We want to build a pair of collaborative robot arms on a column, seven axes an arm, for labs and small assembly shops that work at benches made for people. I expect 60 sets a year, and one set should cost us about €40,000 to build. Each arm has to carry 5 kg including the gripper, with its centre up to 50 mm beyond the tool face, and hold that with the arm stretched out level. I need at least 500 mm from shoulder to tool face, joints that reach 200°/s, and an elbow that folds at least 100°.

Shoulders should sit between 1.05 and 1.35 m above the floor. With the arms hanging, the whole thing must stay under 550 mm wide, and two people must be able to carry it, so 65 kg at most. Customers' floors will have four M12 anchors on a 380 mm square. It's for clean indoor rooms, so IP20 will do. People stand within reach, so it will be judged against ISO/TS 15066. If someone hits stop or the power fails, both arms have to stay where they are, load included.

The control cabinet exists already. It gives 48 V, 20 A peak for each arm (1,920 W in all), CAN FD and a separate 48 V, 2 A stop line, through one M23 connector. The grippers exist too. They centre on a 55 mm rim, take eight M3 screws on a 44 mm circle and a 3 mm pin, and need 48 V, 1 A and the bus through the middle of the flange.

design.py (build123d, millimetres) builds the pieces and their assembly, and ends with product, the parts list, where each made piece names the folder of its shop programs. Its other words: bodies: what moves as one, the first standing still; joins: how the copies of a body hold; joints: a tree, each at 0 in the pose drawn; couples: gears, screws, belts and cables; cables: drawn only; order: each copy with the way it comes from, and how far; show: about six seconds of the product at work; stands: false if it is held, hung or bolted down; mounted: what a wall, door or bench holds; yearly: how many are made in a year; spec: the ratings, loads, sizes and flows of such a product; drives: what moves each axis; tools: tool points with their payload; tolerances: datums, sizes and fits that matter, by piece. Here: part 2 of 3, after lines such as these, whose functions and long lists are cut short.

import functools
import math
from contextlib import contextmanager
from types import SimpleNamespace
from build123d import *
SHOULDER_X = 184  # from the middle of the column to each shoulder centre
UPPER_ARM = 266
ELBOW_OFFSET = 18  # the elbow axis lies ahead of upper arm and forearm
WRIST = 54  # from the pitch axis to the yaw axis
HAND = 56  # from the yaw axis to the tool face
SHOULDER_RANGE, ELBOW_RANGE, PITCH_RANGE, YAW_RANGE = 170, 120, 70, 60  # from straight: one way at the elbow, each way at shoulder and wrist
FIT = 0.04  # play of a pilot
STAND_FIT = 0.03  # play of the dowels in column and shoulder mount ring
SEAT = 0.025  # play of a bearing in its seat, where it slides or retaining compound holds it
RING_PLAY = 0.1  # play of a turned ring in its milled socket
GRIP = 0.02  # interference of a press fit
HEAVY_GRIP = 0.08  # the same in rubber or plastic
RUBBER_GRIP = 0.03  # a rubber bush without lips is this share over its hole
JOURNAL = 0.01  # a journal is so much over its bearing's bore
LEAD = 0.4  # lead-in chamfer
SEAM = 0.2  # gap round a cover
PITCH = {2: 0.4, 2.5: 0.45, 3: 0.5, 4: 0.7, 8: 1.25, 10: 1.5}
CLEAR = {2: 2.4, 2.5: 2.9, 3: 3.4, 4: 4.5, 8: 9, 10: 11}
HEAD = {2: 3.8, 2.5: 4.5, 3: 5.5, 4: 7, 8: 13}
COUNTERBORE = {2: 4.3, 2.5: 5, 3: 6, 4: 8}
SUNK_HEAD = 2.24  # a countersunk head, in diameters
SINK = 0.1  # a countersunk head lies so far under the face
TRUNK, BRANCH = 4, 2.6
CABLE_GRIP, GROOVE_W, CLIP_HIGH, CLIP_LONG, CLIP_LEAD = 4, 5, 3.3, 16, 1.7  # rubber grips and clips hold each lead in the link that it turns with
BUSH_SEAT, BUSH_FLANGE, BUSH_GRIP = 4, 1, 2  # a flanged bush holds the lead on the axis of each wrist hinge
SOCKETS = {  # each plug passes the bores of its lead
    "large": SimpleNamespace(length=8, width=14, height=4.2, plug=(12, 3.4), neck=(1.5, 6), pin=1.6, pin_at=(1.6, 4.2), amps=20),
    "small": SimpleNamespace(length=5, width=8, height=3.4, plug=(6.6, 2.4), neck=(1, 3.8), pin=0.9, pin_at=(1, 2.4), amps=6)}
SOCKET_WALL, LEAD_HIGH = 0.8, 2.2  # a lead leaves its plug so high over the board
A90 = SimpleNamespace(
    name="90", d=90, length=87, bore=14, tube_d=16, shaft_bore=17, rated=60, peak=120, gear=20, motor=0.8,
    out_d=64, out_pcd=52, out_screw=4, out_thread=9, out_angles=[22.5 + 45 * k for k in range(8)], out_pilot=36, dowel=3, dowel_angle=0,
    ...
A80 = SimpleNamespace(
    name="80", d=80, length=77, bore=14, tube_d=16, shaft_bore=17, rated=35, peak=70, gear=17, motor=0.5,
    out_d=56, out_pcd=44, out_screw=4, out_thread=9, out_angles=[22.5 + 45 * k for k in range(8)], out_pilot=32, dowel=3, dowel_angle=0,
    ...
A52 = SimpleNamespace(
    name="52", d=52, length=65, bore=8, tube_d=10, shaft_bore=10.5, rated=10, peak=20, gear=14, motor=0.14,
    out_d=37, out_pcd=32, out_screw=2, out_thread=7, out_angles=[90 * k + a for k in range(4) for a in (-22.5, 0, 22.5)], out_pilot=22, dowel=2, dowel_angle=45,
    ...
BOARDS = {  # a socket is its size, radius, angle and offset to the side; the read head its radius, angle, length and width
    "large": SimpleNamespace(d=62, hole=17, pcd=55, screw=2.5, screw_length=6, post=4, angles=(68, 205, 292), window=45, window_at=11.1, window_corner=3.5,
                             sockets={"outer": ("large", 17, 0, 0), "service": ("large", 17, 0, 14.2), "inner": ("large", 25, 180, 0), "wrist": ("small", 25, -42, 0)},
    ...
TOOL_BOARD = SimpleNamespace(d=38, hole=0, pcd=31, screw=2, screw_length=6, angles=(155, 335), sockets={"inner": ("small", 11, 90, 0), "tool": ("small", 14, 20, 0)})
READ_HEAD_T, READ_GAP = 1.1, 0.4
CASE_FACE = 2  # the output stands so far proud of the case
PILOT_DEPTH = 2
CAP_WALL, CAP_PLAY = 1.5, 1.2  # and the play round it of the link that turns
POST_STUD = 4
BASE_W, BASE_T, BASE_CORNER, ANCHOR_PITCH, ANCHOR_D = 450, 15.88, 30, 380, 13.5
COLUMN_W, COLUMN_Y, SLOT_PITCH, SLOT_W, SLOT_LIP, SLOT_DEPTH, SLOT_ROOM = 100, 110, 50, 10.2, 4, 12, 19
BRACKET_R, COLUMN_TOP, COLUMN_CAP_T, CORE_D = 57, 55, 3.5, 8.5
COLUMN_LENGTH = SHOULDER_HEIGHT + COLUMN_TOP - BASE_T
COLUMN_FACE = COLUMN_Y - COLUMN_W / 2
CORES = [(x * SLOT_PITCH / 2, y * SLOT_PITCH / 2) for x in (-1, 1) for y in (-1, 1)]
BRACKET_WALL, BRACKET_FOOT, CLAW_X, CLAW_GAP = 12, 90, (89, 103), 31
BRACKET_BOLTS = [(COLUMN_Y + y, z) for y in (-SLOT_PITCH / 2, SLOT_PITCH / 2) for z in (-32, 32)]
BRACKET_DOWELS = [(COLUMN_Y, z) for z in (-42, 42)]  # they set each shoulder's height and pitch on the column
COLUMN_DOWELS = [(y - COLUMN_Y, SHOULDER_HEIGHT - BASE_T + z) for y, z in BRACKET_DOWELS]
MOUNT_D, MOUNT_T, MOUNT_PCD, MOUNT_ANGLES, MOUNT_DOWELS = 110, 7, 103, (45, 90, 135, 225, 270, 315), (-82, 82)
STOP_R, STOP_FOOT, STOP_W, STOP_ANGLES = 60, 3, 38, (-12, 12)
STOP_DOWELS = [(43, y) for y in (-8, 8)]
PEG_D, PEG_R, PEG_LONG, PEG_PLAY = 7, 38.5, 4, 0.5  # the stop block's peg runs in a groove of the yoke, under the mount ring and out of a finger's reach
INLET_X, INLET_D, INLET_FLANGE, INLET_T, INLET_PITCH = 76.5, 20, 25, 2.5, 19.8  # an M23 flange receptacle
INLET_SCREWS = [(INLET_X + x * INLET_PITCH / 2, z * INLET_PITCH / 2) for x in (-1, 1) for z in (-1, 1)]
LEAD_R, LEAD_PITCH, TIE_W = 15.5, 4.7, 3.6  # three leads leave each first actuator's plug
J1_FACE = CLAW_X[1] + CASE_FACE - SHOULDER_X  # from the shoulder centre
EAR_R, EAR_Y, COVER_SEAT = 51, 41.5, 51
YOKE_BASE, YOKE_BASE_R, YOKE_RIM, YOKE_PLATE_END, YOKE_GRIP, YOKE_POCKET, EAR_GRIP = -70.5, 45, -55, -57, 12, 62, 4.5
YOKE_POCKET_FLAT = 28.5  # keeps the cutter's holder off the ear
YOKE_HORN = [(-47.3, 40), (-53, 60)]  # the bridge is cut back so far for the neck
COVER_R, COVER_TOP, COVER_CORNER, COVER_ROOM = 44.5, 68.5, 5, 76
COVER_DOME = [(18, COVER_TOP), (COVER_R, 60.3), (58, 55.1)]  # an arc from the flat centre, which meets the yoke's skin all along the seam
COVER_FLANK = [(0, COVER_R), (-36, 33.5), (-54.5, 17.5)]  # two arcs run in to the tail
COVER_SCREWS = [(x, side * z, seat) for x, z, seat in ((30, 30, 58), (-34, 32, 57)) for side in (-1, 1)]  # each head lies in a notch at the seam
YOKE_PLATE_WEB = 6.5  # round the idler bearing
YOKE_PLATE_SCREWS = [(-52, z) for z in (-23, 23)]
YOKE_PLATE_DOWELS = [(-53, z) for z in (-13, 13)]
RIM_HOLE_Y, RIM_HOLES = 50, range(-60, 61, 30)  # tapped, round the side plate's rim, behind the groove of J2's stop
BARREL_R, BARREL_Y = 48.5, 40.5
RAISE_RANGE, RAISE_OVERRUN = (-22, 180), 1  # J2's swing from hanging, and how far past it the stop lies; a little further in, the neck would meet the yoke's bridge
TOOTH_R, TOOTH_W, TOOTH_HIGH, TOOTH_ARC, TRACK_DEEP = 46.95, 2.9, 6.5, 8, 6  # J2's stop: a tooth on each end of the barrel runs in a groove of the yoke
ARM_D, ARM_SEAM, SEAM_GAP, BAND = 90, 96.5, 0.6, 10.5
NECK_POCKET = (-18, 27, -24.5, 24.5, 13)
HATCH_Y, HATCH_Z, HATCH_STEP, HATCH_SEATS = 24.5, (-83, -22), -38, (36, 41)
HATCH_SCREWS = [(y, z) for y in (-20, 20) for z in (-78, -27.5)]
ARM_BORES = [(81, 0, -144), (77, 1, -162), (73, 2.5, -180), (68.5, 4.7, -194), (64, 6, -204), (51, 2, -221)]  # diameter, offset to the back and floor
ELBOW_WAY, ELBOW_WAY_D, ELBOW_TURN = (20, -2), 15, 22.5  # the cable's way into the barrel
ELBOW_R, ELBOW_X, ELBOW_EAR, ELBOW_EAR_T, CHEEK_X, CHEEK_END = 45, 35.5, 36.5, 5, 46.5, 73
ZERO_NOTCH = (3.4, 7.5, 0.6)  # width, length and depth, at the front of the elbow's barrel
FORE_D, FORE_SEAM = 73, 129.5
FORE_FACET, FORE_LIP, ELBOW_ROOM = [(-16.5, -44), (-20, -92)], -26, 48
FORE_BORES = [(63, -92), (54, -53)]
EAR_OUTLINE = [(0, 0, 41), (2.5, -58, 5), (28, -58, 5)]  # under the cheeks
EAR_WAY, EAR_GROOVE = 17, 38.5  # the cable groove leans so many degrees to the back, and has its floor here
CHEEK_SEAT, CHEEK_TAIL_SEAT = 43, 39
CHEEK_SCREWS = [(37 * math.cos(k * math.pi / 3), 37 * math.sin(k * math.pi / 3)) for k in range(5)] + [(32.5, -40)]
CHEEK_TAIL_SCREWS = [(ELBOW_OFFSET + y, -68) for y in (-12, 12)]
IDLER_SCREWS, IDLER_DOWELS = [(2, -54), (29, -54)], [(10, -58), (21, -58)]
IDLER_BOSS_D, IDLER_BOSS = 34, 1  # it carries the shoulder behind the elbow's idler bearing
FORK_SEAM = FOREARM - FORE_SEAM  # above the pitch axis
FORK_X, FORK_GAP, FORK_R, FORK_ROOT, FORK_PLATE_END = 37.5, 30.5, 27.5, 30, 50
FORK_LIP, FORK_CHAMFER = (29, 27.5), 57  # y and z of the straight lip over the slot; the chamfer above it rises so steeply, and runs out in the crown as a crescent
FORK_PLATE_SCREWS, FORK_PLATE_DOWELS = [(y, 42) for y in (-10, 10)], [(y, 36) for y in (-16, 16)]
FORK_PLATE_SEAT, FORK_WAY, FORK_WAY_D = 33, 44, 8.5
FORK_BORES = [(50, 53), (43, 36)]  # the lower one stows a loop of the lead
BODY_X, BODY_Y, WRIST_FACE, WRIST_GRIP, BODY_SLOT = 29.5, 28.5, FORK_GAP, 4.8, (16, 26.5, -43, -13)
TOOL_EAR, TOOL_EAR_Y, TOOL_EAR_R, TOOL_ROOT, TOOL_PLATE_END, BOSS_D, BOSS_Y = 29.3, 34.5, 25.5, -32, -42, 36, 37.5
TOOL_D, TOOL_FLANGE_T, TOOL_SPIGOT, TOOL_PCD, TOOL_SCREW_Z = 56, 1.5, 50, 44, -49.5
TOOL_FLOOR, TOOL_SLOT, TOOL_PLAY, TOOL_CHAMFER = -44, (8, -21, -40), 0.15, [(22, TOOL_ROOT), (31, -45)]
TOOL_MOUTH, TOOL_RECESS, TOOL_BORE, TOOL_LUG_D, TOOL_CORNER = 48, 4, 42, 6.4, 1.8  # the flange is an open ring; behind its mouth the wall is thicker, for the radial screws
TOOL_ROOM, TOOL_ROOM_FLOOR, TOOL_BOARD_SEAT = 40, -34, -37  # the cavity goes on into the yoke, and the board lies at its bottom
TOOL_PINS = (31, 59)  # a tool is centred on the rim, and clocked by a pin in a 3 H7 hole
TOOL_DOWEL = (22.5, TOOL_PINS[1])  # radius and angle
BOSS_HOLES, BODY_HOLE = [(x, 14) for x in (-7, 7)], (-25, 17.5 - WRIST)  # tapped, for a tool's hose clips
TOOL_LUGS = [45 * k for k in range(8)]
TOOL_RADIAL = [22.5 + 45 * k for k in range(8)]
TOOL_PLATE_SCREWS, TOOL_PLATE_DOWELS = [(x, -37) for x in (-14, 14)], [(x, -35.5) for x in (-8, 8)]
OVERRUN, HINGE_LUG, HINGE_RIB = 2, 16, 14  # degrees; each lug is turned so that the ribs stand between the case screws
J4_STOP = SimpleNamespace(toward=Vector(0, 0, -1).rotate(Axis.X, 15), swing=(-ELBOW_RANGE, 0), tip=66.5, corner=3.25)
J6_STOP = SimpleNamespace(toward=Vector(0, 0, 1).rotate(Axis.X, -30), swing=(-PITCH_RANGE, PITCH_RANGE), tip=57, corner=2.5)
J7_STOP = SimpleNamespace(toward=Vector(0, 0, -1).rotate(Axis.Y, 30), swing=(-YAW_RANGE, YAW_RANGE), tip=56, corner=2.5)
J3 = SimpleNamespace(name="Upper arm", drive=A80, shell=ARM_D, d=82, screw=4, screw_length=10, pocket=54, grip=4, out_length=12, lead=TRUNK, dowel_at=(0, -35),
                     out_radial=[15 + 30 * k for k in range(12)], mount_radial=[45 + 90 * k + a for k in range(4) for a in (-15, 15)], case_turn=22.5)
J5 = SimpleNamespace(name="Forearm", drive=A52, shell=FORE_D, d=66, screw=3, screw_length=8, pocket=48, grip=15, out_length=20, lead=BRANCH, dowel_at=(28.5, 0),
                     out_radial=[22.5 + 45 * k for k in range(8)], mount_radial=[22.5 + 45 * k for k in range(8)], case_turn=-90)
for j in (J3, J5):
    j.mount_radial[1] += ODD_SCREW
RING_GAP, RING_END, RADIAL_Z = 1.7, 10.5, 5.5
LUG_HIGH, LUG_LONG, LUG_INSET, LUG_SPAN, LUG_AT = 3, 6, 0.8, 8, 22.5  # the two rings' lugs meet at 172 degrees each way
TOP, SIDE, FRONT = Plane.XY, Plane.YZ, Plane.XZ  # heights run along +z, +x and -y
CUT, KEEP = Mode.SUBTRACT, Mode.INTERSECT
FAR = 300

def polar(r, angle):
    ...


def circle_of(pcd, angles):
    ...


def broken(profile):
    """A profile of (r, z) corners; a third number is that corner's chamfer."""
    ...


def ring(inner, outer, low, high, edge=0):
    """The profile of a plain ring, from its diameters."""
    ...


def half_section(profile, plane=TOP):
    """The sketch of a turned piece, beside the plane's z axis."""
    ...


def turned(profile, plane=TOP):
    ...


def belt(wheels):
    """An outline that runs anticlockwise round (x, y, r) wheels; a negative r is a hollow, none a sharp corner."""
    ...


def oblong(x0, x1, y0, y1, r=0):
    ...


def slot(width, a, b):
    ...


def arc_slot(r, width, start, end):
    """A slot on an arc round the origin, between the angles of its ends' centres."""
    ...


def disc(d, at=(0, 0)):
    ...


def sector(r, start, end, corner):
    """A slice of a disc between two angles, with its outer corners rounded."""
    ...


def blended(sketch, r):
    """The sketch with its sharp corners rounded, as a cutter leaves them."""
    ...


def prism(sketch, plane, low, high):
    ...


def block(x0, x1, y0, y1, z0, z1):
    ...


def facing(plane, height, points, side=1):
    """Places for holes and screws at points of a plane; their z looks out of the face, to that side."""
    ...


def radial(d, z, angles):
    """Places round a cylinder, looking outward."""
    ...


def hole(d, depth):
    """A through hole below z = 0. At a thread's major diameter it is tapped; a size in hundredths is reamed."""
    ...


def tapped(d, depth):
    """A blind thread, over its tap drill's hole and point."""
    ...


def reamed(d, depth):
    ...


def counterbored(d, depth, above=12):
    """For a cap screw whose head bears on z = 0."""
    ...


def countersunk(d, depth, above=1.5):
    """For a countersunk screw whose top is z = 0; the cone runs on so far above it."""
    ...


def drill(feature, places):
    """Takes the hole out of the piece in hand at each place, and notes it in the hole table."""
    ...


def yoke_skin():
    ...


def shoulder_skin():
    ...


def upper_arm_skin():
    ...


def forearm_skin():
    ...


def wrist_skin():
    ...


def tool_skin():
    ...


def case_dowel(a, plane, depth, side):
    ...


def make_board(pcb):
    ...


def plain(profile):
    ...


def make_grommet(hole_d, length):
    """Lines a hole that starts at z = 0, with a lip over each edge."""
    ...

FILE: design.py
def make_board_post(a):
    height, d = a.board_at - a.wall_end, a.pcb.screw
    with BuildPart() as post:
        with BuildSketch():
            RegularPolygon(a.pcb.post / 2, 6, major_radius=False)
        extrude(amount=height)
        Cylinder(d / 2, POST_STUD, align=(Align.CENTER, Align.CENTER, Align.MAX))
        drill(hole(d, post_thread(a)), [Pos(0, 0, height)])
    return post.part


def post_thread(a):
    return min(a.board_at - a.wall_end - 0.7, 6)


def make_read_head(pcb):
    """Two differential readers, one over each ring's tracks, on a carrier that is soldered under the board."""
    with BuildPart() as head:
        Box(*pcb.head[2:], READ_HEAD_T, align=(Align.CENTER, Align.CENTER, Align.MAX))
    return head.part


def plug_plan(s, grow=0):
    """One corner is cut off as a key; the neck at +x clamps the lead's sleeve."""
    back, front, half, neck = SOCKET_WALL - s.length / 2 - grow, s.length / 2 - s.neck[0] + grow, s.plug[0] / 2 + grow, s.neck[1] / 2 + grow
    corners = [(back, -half), (front, -half), (front, -neck), (s.length / 2, -neck), (s.length / 2, neck), (front, neck), (front, half), (back, half, 0.8)]
    return Face(Wire.make_polygon(broken(corners)))


def make_socket(s):
    """A tray on pins through the board. The plug is pressed in from above, and the tray's walls take the lead's pull and twist."""
    with BuildPart() as socket:
        Box(s.length, s.width, s.height, align=(Align.CENTER, Align.CENTER, Align.MIN))
        add(prism(plug_plan(s, -GRIP), TOP, LEAD_HIGH - s.plug[1] / 2, s.height), mode=CUT)
    return socket.part


def make_plug(s):
    with BuildPart() as plug:
        extrude(TOP.offset(LEAD_HIGH) * plug_plan(s), s.plug[1] / 2, both=True)
    return plug.part


def socket_place(pcb, which):
    """The leads of the outer and the service socket leave outward, the others toward the axis."""
    _, r, angle, offset = pcb.sockets[which]
    return Rot(0, 0, angle) * Pos(r, offset) * Rot(0, 0, 180 * (which not in ("outer", "service")))


def make_cable_grip(hole_d, lead_d):
    """A slit rubber bush: pressed into its hole, it closes on the lead."""
    with BuildPart() as grip:
        revolve(half_section(ring(lead_d, hole_d * (1 + RUBBER_GRIP), 0, CABLE_GRIP, 0.5)), Axis.Z)
        add(block(0, hole_d, -0.1, 0.1, 0, CABLE_GRIP), mode=CUT)
    return grip.part


def make_cable_bush(hole_d, lead_d):
    """A slit rubber bush whose flange bears on z = 0. It grips the lead at the flange, and flares toward the bend below."""
    r, bore = hole_d * (1 + RUBBER_GRIP) / 2, lead_d / 2
    with BuildPart() as bush:
        revolve(half_section([(bore + 2, -BUSH_SEAT), (r, -BUSH_SEAT, 0.5), (r, 0), (r + 1, 0), (r + 1, BUSH_FLANGE, 0.3), (bore, BUSH_FLANGE, 0.3), (bore, BUSH_FLANGE - BUSH_GRIP)]), Axis.Z)
        add(block(0, hole_d, -0.1, 0.1, -BUSH_SEAT, BUSH_FLANGE), mode=CUT)
    return bush.part


def make_cable_clip():
    """A rubber channel along x that stands on a groove's floor; the lead snaps in between its lips."""
    with BuildPart() as clip:
        with BuildSketch(SIDE):
            Rectangle(GROOVE_W, CLIP_HIGH, align=(Align.CENTER, Align.MIN))
            with Locations((0, CLIP_LEAD)):
                Circle(BRANCH / 2, mode=CUT)
                Rectangle(0.6 * BRANCH, CLIP_HIGH, align=(Align.CENTER, Align.MIN), mode=CUT)
        extrude(amount=CLIP_LONG)
    return clip.part


# ================================================================ fasteners
def key_socket(across, depth, top):
    return prism(Face(Wire.make_polygon([polar(across / math.sqrt(3), 60 * k) for k in range(6)])), TOP, top - depth, top)


def make_cap_screw(d, length):
    with BuildPart() as screw:
        revolve(half_section([(0, -length), (d / 2, -length, 0.12 * d), (d / 2, 0), (HEAD[d] / 2, 0), (HEAD[d] / 2, d, 0.1 * d), (0, d)]), Axis.Z)
        add(key_socket({2: 1.5, 2.5: 2, 3: 2.5, 4: 3, 8: 6}[d], 0.55 * d, d), mode=CUT)
    return screw.part


def make_countersunk_screw(d, length):
    r = SUNK_HEAD * d / 2
    with BuildPart() as screw:
        revolve(half_section([(0, -length), (d / 2, -length, 0.1 * d), (d / 2, d / 2 - r), (r, 0), (0, 0)]), Axis.Z)
        add(key_socket({2: 1.3, 2.5: 1.5, 3: 2, 4: 2.5, 10: 6}[d], 0.44 * d, 0), mode=CUT)
    return screw.part


def make_dowel(d, length):
    return plain([(0, 0), (d / 2, 0, 0.1 * d), (d / 2, length, 0.1 * d), (0, length)])


# ================================================================ where each actuator's output face lies on its links
J1_ON_YOKE = Plane((J1_FACE, 0, 0), (0, -1, 0), (-1, 0, 0))
J2_ON_YOKE = Plane((0, -EAR_Y, 0), (1, 0, 0), (0, 1, 0))
J2_IN_HOUSING = Plane((0, -EAR_Y, 0), (0, 0, -1), (0, 1, 0))
J4_IN_ARM = Plane((-ELBOW_EAR, -ELBOW_OFFSET, -UPPER_ARM), (0, *polar(1, 90 - ELBOW_TURN)), (1, 0, 0))
J4_ON_FOREARM = Plane((-ELBOW_EAR, 0, 0), (0, *polar(1, 90 + EAR_WAY)), (1, 0, 0))
J6_ON_FORK = Plane((-WRIST_FACE, 0, 0), (0, 0, 1), (1, 0, 0))
J6_IN_BODY = Plane((-WRIST_FACE, 0, 0), (0, -1, -1), (1, 0, 0))
J7_IN_BODY = Plane((0, WRIST_FACE, -WRIST), (1, 0, 1), (0, -1, 0))
J7_ON_TOOL = Plane((0, WRIST_FACE, 0), (0, 0, 1), (0, -1, 0))
ON_RING = Plane((0, 0, CASE_FACE - RING_END), (1, 0, 0), (0, 0, -1))
ROLL_IN_ARM = TOP.offset(-ARM_SEAM)
ROLL_IN_FOREARM = Plane((0, ELBOW_OFFSET, -FORE_SEAM), (0, 1, 0), (0, 0, -1))
ROLL_IN_FORK = Plane((0, 0, FORK_SEAM), (0, 1, 0), (0, 0, -1))
# and where the leads are held on forearm, fork and hand
EAR_CLIP = Plane((-EAR_GROOVE, *polar(13, EAR_WAY - 90)), (0, *polar(1, EAR_WAY - 90)), (-1, 0, 0))
FORK_GRIP = Plane((FORK_GAP - CABLE_GRIP, 0, FORK_WAY), (0, 0, 1), (1, 0, 0))
TOOL_GRIP = Plane((0, -25, TOOL_SLOT[2]), (0, 0, 1), (0, 1, 0))


def output_screws(a, plane, grip, every=False):
    """The small actuator has twelve holes; eight do, but for the wrist's pitch."""
    angles = [angle for angle in a.out_angles if every or angle % 90]
    return facing(plane, -grip, circle_of(a.out_pcd, angles), -1)


def case_screws(a, plane, depth, side):
    return facing(plane, depth, circle_of(a.case_pcd, a.case_angles), side)


def output_seat(a, plane, screw_hole, screws, depth, way=True, spigot=True, blind=False):
    """On the piece in hand: the pilot, screw holes, dowel hole and cable way that meet an actuator's output."""
    r = (a.out_pilot - FIT) / 2
    if spigot:
        add(turned([(0, 0), (r, 0), (r, PILOT_DEPTH, LEAD), (0, PILOT_DEPTH)], plane))
    drill(screw_hole, screws)
    drill((reamed if blind else hole)(a.dowel + FIT / 2, depth), facing(plane, 0, [polar(a.out_pcd / 2, a.dowel_angle)]))
    if way:
        add(prism(disc(a.way_d), plane, PILOT_DEPTH, -depth), mode=CUT)


def lug_angle(stop, plane):
    return math.degrees(math.atan2(plane.y_dir.dot(stop.toward), plane.x_dir.dot(stop.toward)))


def case_seat(a, plane, low, high, stop=None):
    """In the piece in hand: a barrel's two chambers, and the tapped flange between them that carries an actuator. A stop's two ribs stand in the rear chamber."""
    r, neck, step = a.d / 2 + 0.05, a.body_d / 2 + 0.5, a.flange_end + a.case_flange
    rear = [(neck, high)] if stop else [(neck, step), (r, step), (r, high - LEAD), (r + LEAD, high)]
    add(turned([(0, low), (r + LEAD, low), (r, low + LEAD), (r, a.flange_end), (neck, a.flange_end), *rear, (0, high)], plane), mode=CUT)
    if stop:
        start, end = (lug_angle(stop, plane) + swing + side * (HINGE_LUG / 2 + OVERRUN) for swing, side in zip(stop.swing, (-1, 1)))
        add([prism(sector(r, *span, stop.corner), plane, step, high) for span in ((start, end), (end + HINGE_RIB, start + 360 - HINGE_RIB))], mode=CUT)
    drill(hole(a.case_screw, a.case_flange), case_screws(a, plane, a.flange_end, -1))
    drill(hole(a.case_screw + FIT / 2, a.case_flange), case_dowel(a, plane, a.flange_end, -1))


def idler_seat(a, plane, way):
    """In the piece in hand: the seat in which the bearing on an actuator's cap floats. Its shoulder lies behind the outer ring only."""
    r, face, floor, relief = (a.idler[1] + SEAT) / 2, a.cap_end + 0.5, a.idler_floor, a.idler[1] / 2 - 1
    beyond = [(relief, floor + 1.2), (way / 2, floor + 1.2)] if way / 2 < relief else []
    add(turned([(0, face), (r + 0.3, face), (r, face + 0.3), (r, floor), (relief, floor), *beyond, (way / 2, floor + 30), (0, floor + 30)], plane), mode=CUT)


def stop_lug(a, plane, stop, face):
    """On the idler plate in hand, whose inner face lies at that height."""
    angle = lug_angle(stop, plane)
    add(prism(sector(a.d / 2 - 0.4, angle - HINGE_LUG / 2, angle + HINGE_LUG / 2, stop.corner).cut(disc(a.body_d + CAP_PLAY)), plane, stop.tip, face))


def ring_socket(j, plane, side):
    """In the piece in hand: the socket and radial screw holes for a roll's output ring (side 1) or mount ring (side -1)."""
    r, mouth = j.d / 2, side * SEAM_GAP / 2
    add(turned([(0, mouth), (r + LEAD, mouth), (r, mouth + side * LEAD), (r, side * RING_END), (0, side * RING_END)], plane), mode=CUT)
    drill(countersunk(j.screw, (j.shell - j.d) / 2 + 0.5, 0.5), radial_screws(j, plane, side))


def coupling_dowel(j, plane, side):
    return facing(plane, RING_END, [j.dowel_at], side)


def radial_screws(j, plane, side):
    return [plane.location * place for place in radial(j.shell - 0.6, side * RADIAL_Z, j.out_radial if side > 0 else j.mount_radial)]


# ================================================================ stand
def make_base_plate():
    with BuildPart() as base:
        with BuildSketch():
            RectangleRounded(BASE_W, BASE_W, BASE_CORNER)
            with GridLocations(ANCHOR_PITCH, ANCHOR_PITCH, 2, 2):
                Circle(ANCHOR_D / 2, mode=CUT)
        extrude(amount=BASE_T)
        drill(countersunk(10, BASE_T, 0.5), facing(TOP, 0.5, CORES, -1))
    return base.part


def column_section():
    """The outline with its eight slots, and the voids."""
    edge, mouth, room = COLUMN_W / 2, SLOT_W / 2, SLOT_ROOM / 2
    flank = [(edge, mouth), (edge - SLOT_LIP, mouth), (edge - SLOT_LIP, room), (edge - SLOT_LIP - 3, room), (edge - SLOT_DEPTH, 5)]
    tee_slot = [(x, -y) for x, y in flank] + flank[::-1]
    side = [(edge - 2, -edge), (edge - 0.6, 0.6 - edge), (edge, 2 - edge)] + [(x, y + at) for at in (-SLOT_PITCH / 2, SLOT_PITCH / 2) for x, y in tee_slot]
    arm = [(18, -18), (35, -18), (41.5, -12.5), (47, -12.5), (47, 12.5), (41.5, 12.5), (35, 18)]
    corner = [(37.5, 37.5), (47, 37.5), (47, 47), (37.5, 47)]

    def quarter(points, k):
        return [((x, y), (-y, x), (-x, -y), (y, -x))[k] for x, y in points]

    return [p for k in range(4) for p in quarter(side, k)], [[p for k in range(4) for p in quarter(arm, k)], *(quarter(corner, k) for k in range(4))]


def make_column():
    outline, voids = column_section()
    with BuildPart() as column:
        extrude(Face(Wire.make_polygon(outline), [Wire.make_polygon(void) for void in voids]), COLUMN_LENGTH, dir=(0, 0, 1))
        drill(hole(CORE_D, COLUMN_LENGTH), facing(TOP, 0, CORES, -1))
        drill(tapped(10, 25), facing(TOP, 0, CORES, -1))
        for side in (1, -1):
            drill(hole(6 + STAND_FIT, 5), facing(SIDE, side * COLUMN_W / 2, COLUMN_DOWELS, side))
    return column.part


def make_column_cap():
    with BuildPart() as cap:
        with BuildSketch():
            RectangleRounded(COLUMN_W, COLUMN_W, 2)
        extrude(amount=COLUMN_CAP_T)
        with Locations(CORES):  # one barbed peg grips and three keep it square
            Cylinder(CORE_D / 2 - 0.2, 10, align=(Align.CENTER, Align.CENTER, Align.MAX))
        with Locations([(*CORES[0], -depth) for depth in (3, 5.5, 8)]):
            Cylinder((CORE_D + HEAVY_GRIP) / 2, 1.5)
    return cap.part


def make_slot_nut():
    """z = 0 bears under the slot's lips; a sprung ball on the slot's floor keeps it where it is put."""
    with BuildPart() as nut:
        with BuildSketch(SIDE):
            Polygon((-4.9, 3.5), (-4.9, 0), (-9, 0), (-9, -2.8), (-5.5, -6.5), (5.5, -6.5), (9, -2.8), (9, 0), (4.9, 0), (4.9, 3.5), align=None)
        extrude(amount=11, both=True)
        Hole(4)
        with Locations((7.5, 0, SLOT_LIP - SLOT_DEPTH + 2)):
            Sphere(2)
    return nut.part


def make_bracket():
    """Its foot lies on the column's side, and its claw holds the first actuator. The origin is midway between the shoulders."""
    foot, back = COLUMN_W / 2, COLUMN_FACE + BRACKET_WALL
    with BuildPart() as bracket:
        claw = belt([(0, 0, BRACKET_R), (back, -BRACKET_R), (back, BRACKET_R)]).cut(disc(A90.d + 0.1), oblong(-FAR, 0, -CLAW_GAP, CLAW_GAP))
        add(prism(claw, SIDE, *CLAW_X))
        add(block(foot, CLAW_X[1], COLUMN_FACE, back, -BRACKET_R, BRACKET_R))
        add(prism(belt([(COLUMN_FACE, -BRACKET_R), (COLUMN_FACE + BRACKET_FOOT - 8, 8 - BRACKET_R, 8), (COLUMN_FACE + BRACKET_FOOT - 8, BRACKET_R - 8, 8), (COLUMN_FACE, BRACKET_R)]),
                  SIDE, foot, foot + BRACKET_WALL))
        drill(hole(CLEAR[8], BRACKET_WALL), facing(SIDE, foot + BRACKET_WALL, BRACKET_BOLTS))
        drill(hole(6 - GRIP / 2, BRACKET_WALL), facing(SIDE, foot, BRACKET_DOWELS, -1))
        drill(hole(3 + FIT / 2, CLAW_X[1] - CLAW_X[0]), [Pos(SHOULDER_X, 0) * place for place in mount_dowels(J1_ON_YOKE, -1)])
        drill(hole(4, CLAW_X[1] - CLAW_X[0]), facing(SIDE, CLAW_X[1], circle_of(MOUNT_PCD, MOUNT_ANGLES)))
        drill(hole(INLET_D, BRACKET_WALL), facing(FRONT, -back, [(INLET_X, 0)], -1))  # only the right bracket's is used
        drill(tapped(2.5, 6.3), facing(FRONT, -back, INLET_SCREWS, -1))
    return bracket.part


def make_inlet():
    """The receptacle for the controller's cable; its flange bears on z = 0."""
    with BuildPart() as inlet:
        revolve(half_section([(0, -BRACKET_WALL), (INLET_D / 2 - 0.1, -BRACKET_WALL, 0.5), (INLET_D / 2 - 0.1, 0), (11.5, 0), (11.5, 20, 0.6), (9.5, 20), (9.5, 6), (0, 6)]), Axis.Z)
        with BuildSketch():
            RectangleRounded(INLET_FLANGE, INLET_FLANGE, 2.5)
            with GridLocations(INLET_PITCH, INLET_PITCH, 2, 2):
                Circle(1.35, mode=CUT)
        extrude(amount=INLET_T)
    return inlet.part


def make_cable_tie():
    """Drawn round a first actuator's journal and the three leads beside it."""
    inner, outer = (belt([(0, 0, (A90.idler[0] + JOURNAL) / 2 + band), *[(LEAD_R, y, 2.6 + band) for y in (-LEAD_PITCH, LEAD_PITCH)]]) for band in (0, 1))
    with BuildPart() as tie:
        extrude(outer.cut(inner), TIE_W, dir=(0, 0, 1))
        add(Pos(-A90.idler[0] / 2, 0) * block(-5, -0.5, -3, 3, 0, TIE_W))
    return tie.part


def shoulder_mount_profile():
    return ring(A90.pilot + FIT, MOUNT_D, CASE_FACE - MOUNT_T, CASE_FACE, LEAD)


def mount_dowels(plane, side):
    return facing(plane, CASE_FACE, circle_of(MOUNT_PCD, MOUNT_DOWELS), side)


def make_shoulder_mount_ring():
    with BuildPart() as mount:
        revolve(half_section(shoulder_mount_profile()), Axis.Z)
        drill(hole(A90.case_screw, MOUNT_T), case_screws(A90, TOP, CASE_FACE, 1))
        drill(hole(CLEAR[4], MOUNT_T), facing(TOP, CASE_FACE, circle_of(MOUNT_PCD, MOUNT_ANGLES)))
        drill(hole(4, MOUNT_T), facing(TOP, CASE_FACE, circle_of(MOUNT_PCD, STOP_ANGLES)))
        drill(hole(A90.case_screw + STAND_FIT, MOUNT_T), case_dowel(A90, TOP, CASE_FACE, 1))
        drill(hole(3 - GRIP / 2, MOUNT_T), mount_dowels(TOP, 1))
        drill(hole(5 - GRIP / 2, MOUNT_T), facing(TOP, CASE_FACE, STOP_DOWELS))
    return mount.part


def make_stop_block():
    """It hooks round the mount ring's rim. Its foot reaches in between ring and yoke, where its peg meets the groove's ends just past the range."""
    seat = CASE_FACE - MOUNT_T
    sole = seat - STOP_FOOT
    with BuildPart() as stop:
        extrude(TOP.offset(CASE_FACE) * disc(2 * STOP_R).cut(disc(A90.out_d)), STOP_FOOT + MOUNT_T, dir=(0, 0, -1))
        add(block(0, FAR, -STOP_W / 2, STOP_W / 2, -FAR, FAR), mode=KEEP)
        add(prism(disc(MOUNT_D + 0.4), TOP, seat, CASE_FACE), mode=CUT)
        add(Pos(PEG_R, 0) * turned([(0, sole), (PEG_D / 2, sole), (PEG_D / 2, sole - PEG_LONG, LEAD), (0, sole - PEG_LONG)]))
        drill(countersunk(4, STOP_FOOT), stop_screws())
        drill(hole(5 + FIT / 2, STOP_FOOT), facing(TOP, sole, STOP_DOWELS, -1))
    return stop.part


def stop_screws():
    return facing(TOP, CASE_FACE - MOUNT_T - STOP_FOOT + SINK, circle_of(MOUNT_PCD, STOP_ANGLES), -1)


# ================================================================ shoulder
def cover_outline(grow=0):
    """An egg with a blunt tail."""
    top, waist, (x, z) = COVER_FLANK
    first = Edge.make_tangent_arc(top, (-1, 0), waist)
    flank = [first, Edge.make_tangent_arc(waist, first.tangent_at(1), (x, z))]
    ends = [Edge.make_three_point_arc((0, -COVER_R), (COVER_R, 0), top), Edge.make_line((x, z), (x, -z))]
    egg = blended(Face(Wire(ends + flank + [edge.mirror(FRONT) for edge in flank])), COVER_CORNER)
    return Face(egg.outer_wire().offset_2d(grow)) if grow else egg


def cover_screws():
    return [place for x, z, seat in COVER_SCREWS for place in facing(FRONT, seat, [(x, z)])]


def cover_recess(side):
    """In the piece in hand: the bed of a shoulder cover, at the front (side 1) or the back."""
    add(prism(cover_outline(SEAM), FRONT, side * COVER_SEAT, side * COVER_TOP), mode=CUT)
    add(prism(disc(COVER_ROOM), FRONT, side * (EAR_Y + (EAR_GRIP if side > 0 else YOKE_PLATE_WEB)), side * COVER_TOP), mode=CUT)
    drill(tapped(2.5, 6.3), facing(FRONT, side * COVER_SEAT, [at[:2] for at in COVER_SCREWS], side))


def tooth_track(run_on=0):
    """The plan of the groove in which a tooth of J2's stop swings."""
    swing = (RAISE_RANGE[1] - RAISE_RANGE[0]) / 2 + RAISE_OVERRUN + TOOTH_ARC - math.degrees(PEG_PLAY / TOOTH_R) + run_on
    return arc_slot(TOOTH_R, TOOTH_W + 2 * PEG_PLAY, -swing, swing)


def make_shoulder_yoke():
    room = disc(2 * BARREL_R + 3).fuse(belt([*YOKE_HORN[::-1], *[(x, -z) for x, z in YOKE_HORN], (FAR, -FAR), (FAR, FAR)])).clean()
    swing = SHOULDER_RANGE + OVERRUN - math.degrees(PEG_PLAY / PEG_R)
    with BuildPart() as yoke:
        add(yoke_skin())
        with BuildSketch(J1_ON_YOKE.offset(J1_FACE - YOKE_BASE)):
            SlotArc(Edge.make_three_point_arc(polar(PEG_R, -swing), (PEG_R, 0), polar(PEG_R, swing)), PEG_D + 2 * PEG_PLAY)
        extrude(amount=-PEG_LONG, mode=CUT)
        add(prism(room, FRONT, -EAR_Y, EAR_Y), mode=CUT)
        add(block(YOKE_PLATE_END, FAR, EAR_Y, FAR, -FAR, FAR), mode=CUT)
        add(prism(tooth_track(), FRONT, EAR_Y, EAR_Y + TRACK_DEEP), mode=CUT)
        add(prism(disc(A90.out_d - 2), SIDE, J1_FACE, YOKE_BASE))
        add(prism(blended(disc(YOKE_POCKET).intersect(oblong(-YOKE_POCKET_FLAT, FAR, -FAR, FAR)), 8.2), SIDE, J1_FACE + YOKE_GRIP, -30), mode=CUT)
        output_seat(A90, J1_ON_YOKE, hole(CLEAR[4], YOKE_GRIP), output_screws(A90, J1_ON_YOKE, YOKE_GRIP), YOKE_GRIP)
        cover_recess(1)
        output_seat(A90, J2_ON_YOKE, hole(CLEAR[4], EAR_GRIP), output_screws(A90, J2_ON_YOKE, EAR_GRIP), EAR_GRIP)
        add(prism(slot(9, (-50, 0), (-45, 0)), FRONT, 24, COVER_TOP), mode=CUT)  # the cable's way to the front cover
        drill(tapped(3, 7.3), facing(FRONT, -EAR_Y, YOKE_PLATE_SCREWS, -1))
        drill(reamed(3 - GRIP / 2, 4), facing(FRONT, -EAR_Y, YOKE_PLATE_DOWELS, -1))
    return yoke.part


def make_yoke_side_plate():
    with BuildPart() as plate:
        add(yoke_skin())
        add(block(YOKE_PLATE_END + SEAM, FAR, EAR_Y, FAR, -FAR, FAR), mode=KEEP)
        add(prism(tooth_track(2), FRONT, -EAR_Y - TRACK_DEEP, -EAR_Y), mode=CUT)  # longer, so that the stop bears on the yoke's ear alone
        cover_recess(-1)
        idler_seat(A90, J2_ON_YOKE, A90.idler[1] - 2)
        drill(counterbored(3, 3.5), facing(FRONT, -EAR_Y - 3.5, YOKE_PLATE_SCREWS, -1))
        drill(reamed(3 + FIT / 2, 4), facing(FRONT, -EAR_Y, YOKE_PLATE_DOWELS))
        drill(tapped(2.5, 4), [FRONT.location * place for place in radial(2 * EAR_R, -RIM_HOLE_Y, RIM_HOLES)])
    return plate.part


def make_shoulder_cover():
    with BuildPart() as cover:
        with BuildSketch(TOP.rotated((180, 0, 0))):
            with BuildLine():
                ThreePointArc(*COVER_DOME)
                Polyline(COVER_DOME[-1], (COVER_DOME[-1][0], COVER_SEAT), (0, COVER_SEAT), (0, COVER_TOP), COVER_DOME[0])
            make_face()
        revolve(axis=Axis.Y)
        add(prism(cover_outline(), FRONT, COVER_SEAT, COVER_TOP), mode=KEEP)
        add([prism(slot(COUNTERBORE[2.5], (x, z), (2 * x, 2 * z)), FRONT, seat, COVER_TOP) for x, z, seat in COVER_SCREWS], mode=CUT)
        add([prism(disc(d), FRONT, COVER_SEAT, ceiling) for d, ceiling in ((COVER_ROOM, 60), (50, 64))], mode=CUT)
        add(prism(slot(9, (-46, 0), (-30, 0)), FRONT, COVER_SEAT, 56.6), mode=CUT)
        drill(hole(CLEAR[2.5], 7), cover_screws())
    return cover.part

def hatch_room(grow):
    """The hatch's outline, standing on its two seats."""
    deep, shallow = (prism(oblong(-HATCH_Y - grow, HATCH_Y + grow, HATCH_Z[0] - grow, top + grow, 4 + grow), SIDE, seat, 60) for seat, top in zip(HATCH_SEATS, (HATCH_STEP, HATCH_Z[1])))
    return deep.fuse(shallow).clean()


def hatch_screws():
    return [place for (y, z) in HATCH_SCREWS for place in facing(SIDE, HATCH_SEATS[z > HATCH_STEP] + (1 if z > HATCH_STEP else 3), [(y, z)])]


def make_shoulder_housing():
    """The same at front and back, so that it serves both arms."""
    with BuildPart() as housing:
        add(shoulder_skin())
        case_seat(A90, J2_IN_HOUSING, EAR_Y - BARREL_Y, EAR_Y + BARREL_Y)
        tooth = arc_slot(TOOTH_R, TOOTH_W, -sum(RAISE_RANGE) / 2 - TOOTH_ARC, -sum(RAISE_RANGE) / 2 + TOOTH_ARC)
        add([prism(tooth, FRONT, side * (BARREL_Y - 1), side * (BARREL_Y + TOOTH_HIGH)) for side in (1, -1)])
        ring_socket(J3, ROLL_IN_ARM, 1)
        drill(reamed(3 - GRIP / 2, 4), [Rot(0, 0, turn) * place for turn in (0, 180) for place in coupling_dowel(J3, ROLL_IN_ARM, -1)])  # the front one takes the dowel
        add(prism(oblong(*NECK_POCKET), TOP, -ARM_SEAM, -52), mode=CUT)
        add([prism(slot(13, (0, side * 12.5), (0, side * 17.5)), TOP, -53, -43) for side in (1, -1)], mode=CUT)
        add(hatch_room(SEAM), mode=CUT)
        add(prism(oblong(-10, 10, -78, -56, 5), SIDE, 20, HATCH_SEATS[0]), mode=CUT)
        drill(tapped(2.5, 5.8), facing(SIDE, HATCH_SEATS[0], [p for p in HATCH_SCREWS if p[1] < HATCH_STEP]))
        drill(hole(2.5, 7), facing(SIDE, HATCH_SEATS[1], [p for p in HATCH_SCREWS if p[1] > HATCH_STEP]))
    return housing.part


def make_neck_hatch():
    with BuildPart() as hatch:
        add(shoulder_skin())
        add(hatch_room(0), mode=KEEP)
        drill(counterbored(2.5, 3), hatch_screws())
    return hatch.part


# ================================================================ coupling rings of the rolls
def mount_ring_profile(j):
    bore, r, rib, top = (j.drive.pilot + FIT) / 2, (j.d - RING_PLAY) / 2, j.d / 2 - LUG_INSET, LUG_HIGH - RING_GAP
    return [(bore, -RING_END, LEAD), (r, -RING_END, LEAD), (r, -RING_GAP, LEAD), (rib, -RING_GAP), (rib, top), (bore, top)]


def round_the_lug(j, angle):
    """The plan of what is milled off a ring's turned rib, to leave its stop lug."""
    near, flanks = j.d / 2 - LUG_INSET - LUG_LONG, (angle - LUG_SPAN / 2, angle + LUG_SPAN / 2)
    return disc(j.d + 2).cut(belt([polar(near, flanks[0]), polar(j.d, flanks[0]), polar(j.d, flanks[1]), polar(near, flanks[1])]))


def roll_case(j):
    return ON_RING.rotated((0, 0, j.case_turn))


def make_mount_ring(j):
    a, wall = j.drive, (j.d - j.drive.pilot) / 2
    with BuildPart() as mount:
        revolve(half_section(mount_ring_profile(j)), Axis.Z)
        add(prism(round_the_lug(j, LUG_AT), TOP, -RING_GAP, FAR), mode=CUT)
        drill(hole(a.case_screw, RING_END - RING_GAP), case_screws(a, roll_case(j), CASE_FACE, 1))
        drill(reamed(a.case_screw + FIT / 2, a.dowel + 0.5), case_dowel(a, roll_case(j), CASE_FACE, 1))
        drill(hole(j.screw, wall + 0.5) if j is J3 else tapped(j.screw, 5.8), radial(j.d, -RADIAL_Z, j.mount_radial))
    return mount.part


def output_coupling_profile(j):
    a, face = j.drive, CASE_FACE - RING_END
    r, hub, pilot, way = (j.d - RING_PLAY) / 2, a.pilot / 2 - 1, (a.out_pilot - FIT) / 2, a.bore / 2 + 1
    rib, low = j.d / 2 - LUG_INSET, RING_GAP - LUG_HIGH
    return [(way, face - PILOT_DEPTH, LEAD), (pilot, face - PILOT_DEPTH, LEAD), (pilot, face), (hub, face, LEAD), (hub, low), (rib, low), (rib, RING_GAP), (r, RING_GAP, LEAD),
            (r, RING_END, LEAD), (j.pocket / 2, RING_END, LEAD), (j.pocket / 2, face + j.grip), (way, face + j.grip, 1)]


def make_output_coupling(j):
    a = j.drive
    with BuildPart() as coupling:
        revolve(half_section(output_coupling_profile(j)), Axis.Z)
        add(prism(round_the_lug(j, LUG_AT + 180).cut(disc(a.pilot - 2)), TOP, -FAR, RING_GAP), mode=CUT)
        output_seat(a, ON_RING, hole(CLEAR[a.out_screw], j.grip), output_screws(a, ON_RING, j.grip), min(j.grip, 4), way=False, spigot=False, blind=j is J5)
        drill(reamed(3 + FIT / 2, 4.5), coupling_dowel(j, TOP, 1))
        drill(tapped(j.screw, j.screw_length - (j.shell - j.d) / 2 + 1.3), radial(j.d, RADIAL_Z, j.out_radial))
    return coupling.part


# ================================================================ upper arm, elbow and forearm
def make_upper_arm():
    width, length, depth = ZERO_NOTCH
    with BuildPart() as arm:
        add(upper_arm_skin())
        ring_socket(J3, ROLL_IN_ARM, -1)
        add([prism(disc(d, (0, y)), TOP, -ARM_SEAM - RING_END, floor) for d, y, floor in ARM_BORES], mode=CUT)
        case_seat(A80, J4_IN_ARM, ELBOW_EAR - ELBOW_X, ELBOW_EAR + ELBOW_X, J4_STOP)
        add(prism(slot(width, (ELBOW_X - length + width / 2, -UPPER_ARM), (ELBOW_X + width, -UPPER_ARM)), FRONT, ELBOW_OFFSET + ELBOW_R - depth, FAR), mode=CUT)
        drill(hole(ELBOW_WAY_D, 32), facing(TOP, ARM_BORES[-2][-1], [ELBOW_WAY]))
    return arm.part


def ear_outline(grow=0):
    return belt([(y, z, r + grow) for y, z, r in EAR_OUTLINE])


def make_forearm():
    """The origin is on the elbow axis; the ear at -x takes the elbow's output."""
    (fy, fz), (gy, gz) = FORE_FACET
    room = disc(2 * ELBOW_ROOM).fuse(belt([(fy, fz), (fy, FORE_LIP), (FAR, FORE_LIP), (FAR, FAR), (-FAR, FAR), (-FAR, gz), (gy, gz)])).clean()
    way = [polar(r, EAR_WAY - 90) for r in (0, 48, 60)]
    with BuildPart() as arm:
        add(forearm_skin())
        add([block(side * ELBOW_EAR, side * FAR, -FAR, FAR, -CHEEK_END - SEAM, FAR) for side in (1, -1)], mode=CUT)
        add(prism(room, SIDE, -ELBOW_EAR, ELBOW_EAR), mode=CUT)
        add(prism(ear_outline(), SIDE, -ELBOW_EAR - ELBOW_EAR_T, -ELBOW_EAR))
        ring_socket(J5, ROLL_IN_FOREARM, -1)
        add([prism(disc(d, (0, ELBOW_OFFSET)), TOP, RING_END - FORE_SEAM, floor) for d, floor in FORE_BORES], mode=CUT)
        output_seat(A80, J4_ON_FOREARM, countersunk(4, ELBOW_EAR_T), output_screws(A80, J4_ON_FOREARM, ELBOW_EAR_T - SINK), ELBOW_EAR_T)
        add(prism(slot(GROOVE_W, way[0], way[1]), SIDE, -FAR, -EAR_GROOVE), mode=CUT)
        add(prism(slot(7, way[1], way[2]), SIDE, -FAR, -20), mode=CUT)
        drill(hole(2.5, ELBOW_EAR_T), facing(SIDE, -ELBOW_EAR - ELBOW_EAR_T, CHEEK_SCREWS[:-1], -1))
        drill(tapped(2.5, 5.5), facing(SIDE, -ELBOW_EAR - ELBOW_EAR_T, CHEEK_SCREWS[-1:], -1))
        for side in (1, -1):
            drill(tapped(2.5, 6.3), facing(SIDE, side * ELBOW_EAR, CHEEK_TAIL_SCREWS, side))
        drill(tapped(3, 8), facing(SIDE, ELBOW_EAR, IDLER_SCREWS))
        drill(reamed(3 - GRIP / 2, 4), facing(SIDE, ELBOW_EAR, IDLER_DOWELS))
    return arm.part


def make_elbow_idler_plate():
    outside = ELBOW_EAR + ELBOW_EAR_T
    with BuildPart() as plate:
        extrude(SIDE.offset(ELBOW_EAR) * ear_outline(), ELBOW_EAR_T, dir=(1, 0, 0))
        add(prism(disc(IDLER_BOSS_D), SIDE, outside, outside + IDLER_BOSS))
        stop_lug(A80, J4_ON_FOREARM, J4_STOP, 2 * ELBOW_EAR)
        idler_seat(A80, J4_ON_FOREARM, A80.idler[1] - 2)
        drill(hole(2.5, ELBOW_EAR_T), facing(SIDE, outside, CHEEK_SCREWS))
        drill(countersunk(3, ELBOW_EAR_T), facing(SIDE, outside - SINK, IDLER_SCREWS))
        drill(hole(3 + FIT / 2, ELBOW_EAR_T), facing(SIDE, outside, IDLER_DOWELS))
    return plate.part


def make_elbow_cheek(side):
    with BuildPart() as cheek:
        add(forearm_skin())
        add(block(ELBOW_EAR, FAR, -FAR, FAR, -CHEEK_END, FAR), mode=KEEP)
        add(prism(ear_outline(SEAM), SIDE, ELBOW_EAR, ELBOW_EAR + ELBOW_EAR_T), mode=CUT)
        add(prism(disc(62), SIDE, ELBOW_EAR, CHEEK_X - 1.6), mode=CUT)
        if side < 0:
            mirror(about=SIDE, mode=Mode.REPLACE)
        drill(counterbored(2.5, 2), facing(SIDE, side * CHEEK_SEAT, CHEEK_SCREWS, side))
        drill(counterbored(2.5, 3), facing(SIDE, side * CHEEK_TAIL_SEAT, CHEEK_TAIL_SCREWS, side))
    return cheek.part


# ================================================================ wrist
def make_wrist_fork():
    """The origin is on the pitch axis."""
    (y, z), (u, v) = FORK_LIP, tuple(Vector(FORK_LIP) + polar(25, FORK_CHAMFER))[:2]
    room = belt([(y, z), (-y, z), (-u, v), (-u, -FAR), (u, -FAR), (u, v)]).fuse(disc(2 * FORK_ROOT)).clean()
    with BuildPart() as fork:
        add(wrist_skin())
        add(prism(room, SIDE, -FORK_GAP, FORK_GAP), mode=CUT)
        add(block(FORK_GAP, FAR, -FAR, FAR, -FAR, FORK_PLATE_END + SEAM), mode=CUT)
        output_seat(A52, J6_ON_FORK, counterbored(2, WRIST_GRIP), output_screws(A52, J6_ON_FORK, WRIST_GRIP, every=True), 2.5, way=False, blind=True)
        ring_socket(J5, ROLL_IN_FORK, 1)
        add([prism(disc(d), TOP, FORK_SEAM - RING_END, floor) for d, floor in FORK_BORES], mode=CUT)
        drill(reamed(3 - GRIP / 2, 4), coupling_dowel(J5, ROLL_IN_FORK, -1))
        drill(hole(FORK_WAY_D, 13), facing(SIDE, FORK_GAP, [(0, FORK_WAY)]))
        drill(tapped(2.5, 6.3), facing(SIDE, FORK_GAP, FORK_PLATE_SCREWS))
        drill(reamed(2.5 - GRIP / 2, 3), facing(SIDE, FORK_GAP, FORK_PLATE_DOWELS))
    return fork.part


def make_wrist_side_plate():
    with BuildPart() as plate:
        add(wrist_skin())
        add(block(FORK_GAP, FAR, -FAR, FAR, -FAR, FORK_PLATE_END), mode=KEEP)
        stop_lug(A52, J6_ON_FORK, J6_STOP, WRIST_FACE + FORK_GAP)
        idler_seat(A52, J6_ON_FORK, A52.idler[1] - 2)
        add(prism(slot(FORK_WAY_D + 1.5, (0, FORK_WAY), (0, FAR)), SIDE, 0, FAR), mode=CUT)
        drill(counterbored(2.5, 3), facing(SIDE, FORK_PLATE_SEAT, FORK_PLATE_SCREWS))
        drill(reamed(2.5 + FIT / 2, 3), facing(SIDE, FORK_GAP, FORK_PLATE_DOWELS, -1))
    return plate.part


def make_wrist_body():
    """Holds the pitch and yaw actuators crosswise."""
    with BuildPart() as body:
        add(prism(belt([(0, 0, BODY_Y), (-BODY_Y, -FAR), (BODY_Y, -FAR)]), SIDE, -BODY_X, BODY_X))
        add(prism(belt([(0, -WRIST, BODY_X), (BODY_X, FAR), (-BODY_X, FAR)]), FRONT, -BODY_Y, BODY_Y), mode=KEEP)
        fillet([edge for edge in body.edges() if edge.geom_type == GeomType.CIRCLE or edge.bounding_box().size.Z > 1], 1.2)
        case_seat(A52, J6_IN_BODY, WRIST_FACE - BODY_X, WRIST_FACE + BODY_X, J6_STOP)
        case_seat(A52, J7_IN_BODY, WRIST_FACE - BODY_Y, WRIST_FACE + BODY_Y, J7_STOP)
        add(prism(oblong(*BODY_SLOT, 3.5), FRONT, 15, FAR), mode=CUT)
        drill(tapped(2, 4), facing(FRONT, BODY_Y, [BODY_HOLE]))
    return body.part


def tool_slot():
    width, near, far = TOOL_SLOT
    return prism(slot(width, (0, near), (0, far)), FRONT, 14, FAR)


def tool_dowel(gap, side):
    return facing(TOP, TOOL_FLOOR + gap, [polar(*TOOL_DOWEL)], side)


def tool_board_screws(height):
    return facing(TOP, TOOL_BOARD_SEAT - height, circle_of(TOOL_BOARD.pcd, TOOL_BOARD.angles), -1)


def make_tool_yoke():
    """The origin is on the yaw axis; the ear at +y takes its output."""
    flank = [*TOOL_CHAMFER, (TOOL_CHAMFER[-1][0], FAR)]
    room = belt(flank + [(-x, z) for x, z in flank[::-1]])
    bosses = [slot(5, polar(TOOL_BOARD.pcd / 2, angle), polar(TOOL_ROOM, angle)) for angle in TOOL_BOARD.angles]
    mouth, r = TOOL_FLANGE_T - HAND, TOOL_SPIGOT / 2
    with BuildPart() as yoke:
        add(tool_skin())
        add(prism(room, FRONT, -TOOL_EAR, TOOL_EAR), mode=CUT)
        add(block(-FAR, FAR, -FAR, -TOOL_EAR, TOOL_PLATE_END - SEAM, FAR), mode=CUT)
        add(prism(disc(A52.pilot + CAP_PLAY), FRONT, -TOOL_EAR, -WRIST_FACE), mode=CUT)
        output_seat(A52, J7_ON_TOOL, counterbored(2, WRIST_GRIP), output_screws(A52, J7_ON_TOOL, WRIST_GRIP), 2.5, way=False, blind=True)
        add(turned([(0, mouth), (r + LEAD, mouth), (r, mouth + LEAD), (r, TOOL_FLOOR + 0.3), (TOOL_ROOM / 2, TOOL_FLOOR + 0.3), (TOOL_ROOM / 2, TOOL_BOARD_SEAT), (0, TOOL_BOARD_SEAT)]), mode=CUT)
        add(prism(blended(disc(TOOL_ROOM).cut(*bosses), 2.5), TOP, TOOL_BOARD_SEAT, TOOL_ROOM_FLOOR), mode=CUT)
        drill(hole(TOOL_BOARD.screw, TOOL_ROOT - TOOL_BOARD_SEAT), tool_board_screws(0))
        add(tool_slot(), mode=CUT)
        drill(reamed(2.5 - GRIP / 2, 3), tool_dowel(0.3, -1))
        drill(countersunk(2.5, 3.7, 4), radial(TOOL_D + 0.4, TOOL_SCREW_Z, TOOL_RADIAL))
        drill(tapped(2.5, 5), facing(FRONT, TOOL_EAR, TOOL_PLATE_SCREWS))
        drill(reamed(2.5 - GRIP / 2, 3), facing(FRONT, TOOL_EAR, TOOL_PLATE_DOWELS))
    return yoke.part


def make_tool_top_plate():
    with BuildPart() as plate:
        add(tool_skin())
        add(block(-FAR, FAR, -FAR, -TOOL_EAR, TOOL_PLATE_END, FAR), mode=KEEP)
        add(prism(disc(A52.body_d + CAP_PLAY), FRONT, TOOL_EAR, WRIST_FACE), mode=CUT)
        stop_lug(A52, J7_ON_TOOL, J7_STOP, WRIST_FACE + TOOL_EAR)
        idler_seat(A52, J7_ON_TOOL, A52.idler[1] - 6)
        add(prism(slot(GROOVE_W, (0, 0), (0, TOOL_SLOT[1])), FRONT, TOOL_EAR_Y + 0.5, FAR), mode=CUT)
        add(tool_slot(), mode=CUT)
        drill(countersunk(2.5, 4), facing(FRONT, TOOL_EAR + 3.7, TOOL_PLATE_SCREWS))
        drill(hole(2.5 + FIT / 2, 6), facing(FRONT, TOOL_EAR, TOOL_PLATE_DOWELS, -1))
        drill(tapped(2, 4), facing(FRONT, BOSS_Y, BOSS_HOLES))
    return plate.part


def tool_flange_profile():
    r, rim, face, bore = (TOOL_SPIGOT - TOOL_PLAY) / 2, TOOL_D / 2 - 0.5, -HAND, (TOOL_PCD - TOOL_LUG_D) / 2 - 0.3
    return [(bore, face), (rim, face, LEAD), (rim, face + TOOL_FLANGE_T), (r, face + TOOL_FLANGE_T), (r, TOOL_FLOOR, LEAD), (bore, TOOL_FLOOR)]


def make_tool_flange():
    """A thin ring, open right through, with a lug for each of the tool's screws."""
    pins = circle_of(TOOL_PCD, TOOL_PINS)
    lugs = [slot(TOOL_LUG_D, polar(TOOL_PCD / 2, angle), polar(TOOL_D, angle)) for angle in TOOL_LUGS if not TOOL_PINS[0] < angle < TOOL_PINS[1]]
    lugs.append(belt([(*at, TOOL_LUG_D / 2) for at in (*circle_of(2 * TOOL_D, TOOL_PINS), *pins[::-1])]))
    with BuildPart() as flange:
        revolve(half_section(tool_flange_profile()), Axis.Z)
        for d, floor in ((TOOL_MOUTH, TOOL_RECESS - HAND), (TOOL_BORE, TOOL_FLOOR)):
            path = disc(d).cut(*lugs).faces()[0].outer_wire().offset_2d(-TOOL_CORNER)
            add(prism(Face(path.offset_2d(TOOL_CORNER)), TOP, -HAND, floor), mode=CUT)
        drill(tapped(3, 6), facing(TOP, -HAND, circle_of(TOOL_PCD, TOOL_LUGS), -1))
        drill(reamed(3.01, 4), facing(TOP, -HAND, pins, -1))
        drill(reamed(2.5 + FIT / 2, 3), tool_dowel(0, 1))
        drill(hole(2.5, (TOOL_SPIGOT - TOOL_BORE) / 2 + 0.5), radial(TOOL_SPIGOT, TOOL_SCREW_Z, TOOL_RADIAL))
    return flange.part


def make_line_plug(size):
    """A keyed plug on the end of a lead, which enters at z = 0."""
    width, depth, length = size
    with BuildPart() as plug:
        Box(width, depth, length, align=(Align.CENTER, Align.CENTER, Align.MIN))
        chamfer(plug.edges().filter_by(Axis.Z).group_by(Axis.X)[0], depth / 4)
        with Locations((0, 0, length)), GridLocations(width / 2.2, 0, 2, 1):
            Hole(depth / 4, length / 2)
    return plug.part


# ================================================================ the list of pieces
ALU, SILVER, BLACK = "aluminium 6061-T6", "satin aluminium", "black anodise"
MAKERS, PIECES = {}, {}


def made(name, maker, *sizes, material=ALU, finish=SILVER, **more):
    MAKERS[name] = functools.partial(maker, *sizes)
    PIECES[name] = {"folder": name.lower().replace(" ", "_"), "material": material, "finish": finish, **more}


def bought(name, sold_as, maker, *sizes, **more):
    MAKERS[name] = functools.partial(maker, *sizes)
    PIECES[name] = {"bought": sold_as, **more}
    return name


def thread(d, at, start, end, male=False):
    return {"male": male, "d": d, "pitch": PITCH[d], "from": [*at, start], "to": [*at, end]}


def cap_screw(d, length):
    return bought(f"Cap screw M{d}x{length}", f"ISO4762 M{d}x{length}", make_cap_screw, d, length, finish="blackened steel")


def sunk_screw(d, length):
    return bought(f"Countersunk screw M{d}x{length}", f"ISO10642 M{d}x{length}", make_countersunk_screw, d, length, finish="blackened steel")


def dowel(d, length):
    return bought(f"Dowel {d}x{length}", f"ISO2338 {d}x{length}", make_dowel, d, length)


def grommet(hole_d, length):
    return bought(f"Grommet {hole_d:g}x{length:g}", f"grommet for a hole of {hole_d:g}, {length:g} long", make_grommet, hole_d, length, material="rubber EPDM", finish="black rubber", grams=0.2)


def cable_grip(hole_d, lead_d):
    return bought(f"Cable grip {hole_d:g}", f"slit cable bush for a hole of {hole_d:g} and a lead of {lead_d:g}", make_cable_grip, hole_d, lead_d,
                  material="rubber EPDM", finish="black rubber", grams=round(hole_d ** 2 / 280, 1))


made("Base plate", make_base_plate, material="mild steel S235", finish="dark grey paint")
made("Column", make_column, material="aluminium 6063-T6", finish="aluminium")
made("Shoulder bracket", make_bracket, finish="aluminium")
made("Shoulder mount ring", make_shoulder_mount_ring, finish="aluminium")
made("Stop block", make_stop_block, material="aluminium 7075-T6", finish="aluminium")
made("Shoulder yoke", make_shoulder_yoke)
made("Yoke side plate", make_yoke_side_plate)
made("Shoulder cover", make_shoulder_cover)
made("Shoulder housing", make_shoulder_housing)
made("Neck hatch", make_neck_hatch)
made("Upper arm", make_upper_arm)
made("Forearm", make_forearm)
made("Elbow idler plate", make_elbow_idler_plate)
made("Elbow cheek left", make_elbow_cheek, 1)
made("Elbow cheek right", make_elbow_cheek, -1)
made("Wrist fork", make_wrist_fork)
made("Wrist side plate", make_wrist_side_plate)
made("Wrist body", make_wrist_body)
made("Tool yoke", make_tool_yoke)
made("Tool top plate", make_tool_top_plate)
made("Tool flange", make_tool_flange, inside="black paint")
for j in (J3, J5):
    made(f"{j.name} mount ring", make_mount_ring, j)
    made(f"{j.name} output coupling", make_output_coupling, j)
bought("Column cap", "end cap for 100 x 100 profile", make_column_cap, material="PA6-GF30", finish="black plastic", grams=45)
bought("Slot nut", "T-slot nut M8 with sprung ball, for a 10 mm slot", make_slot_nut, material="steel", finish="zinc steel", grams=14, threads=[thread(8, (0, 0), 3.5, -6.5)])
bought("Inlet", "M23 hybrid flange receptacle: 4 x 28 A, earth on its shell, 5 signals", make_inlet, material="zinc", finish="nickel", grams=45)
bought("Cable tie", "cable tie 3.6 x 100", make_cable_tie, material="PA6", finish="black plastic", grams=0.5, flexible=True)
bought("Supply plug", "keyed 2-pole line plug 48 V 30 A", make_line_plug, (14, 9, 22), material="PA6", finish="ivory plastic", grams=6)
bought("Bus plug", "keyed 3-pole CAN line plug", make_line_plug, (12, 9, 20), material="PA6", finish="white plastic", grams=4)
bought("Service plug", "XT30 plug 48 V 15 A", make_line_plug, (10, 5.2, 13), material="PA6", finish="yellow plastic", grams=2)
for size, pcb in BOARDS.items():
    made(f"Driver board {size}", make_board, pcb, material="FR4", finish="green plastic")
    bought(f"Read head {size}", "dual read head for two nonius rings, 17 bit, 3.3 V, SPI", make_read_head, pcb, material="FR4", finish="black plastic", grams=0.2)
for size, s in SOCKETS.items():
    bought(f"Socket {size}", f"top-entry board socket, 5 through-hole pins, 60 V {s.amps} A", make_socket, s, material="PA6", finish="white plastic", grams=s.amps / 20)
    bought(f"Plug {size}", f"keyed crimp plug with friction lock and sleeve clamp, 5 poles, 60 V {s.amps} A", make_plug, s, material="PA6", finish="white plastic", grams=s.amps / 20)
    bought(f"Blanking plug {size}", "plug housing without contacts, for an unused socket", make_plug, s, material="PA6", finish="white plastic", grams=s.amps / 80)
bought("Cable bush", f"slit strain relief bush for a hole of {A52.spigot_bore} and a lead of {BRANCH}", make_cable_bush, A52.spigot_bore, BRANCH, material="rubber EPDM", finish="black rubber", grams=0.5)
bought("Cable clip", f"rubber cable channel {GROOVE_W} x {CLIP_HIGH}, {CLIP_LONG} long", make_cable_clip, material="rubber EPDM", finish="black rubber", grams=0.2)
bought("Marker sleeve", "cable marker sleeve, 10 long", plain, ring(TRUNK + 0.2, TRUNK + 1.2, -5, 5), material="PVC", finish="white plastic", grams=0.1)
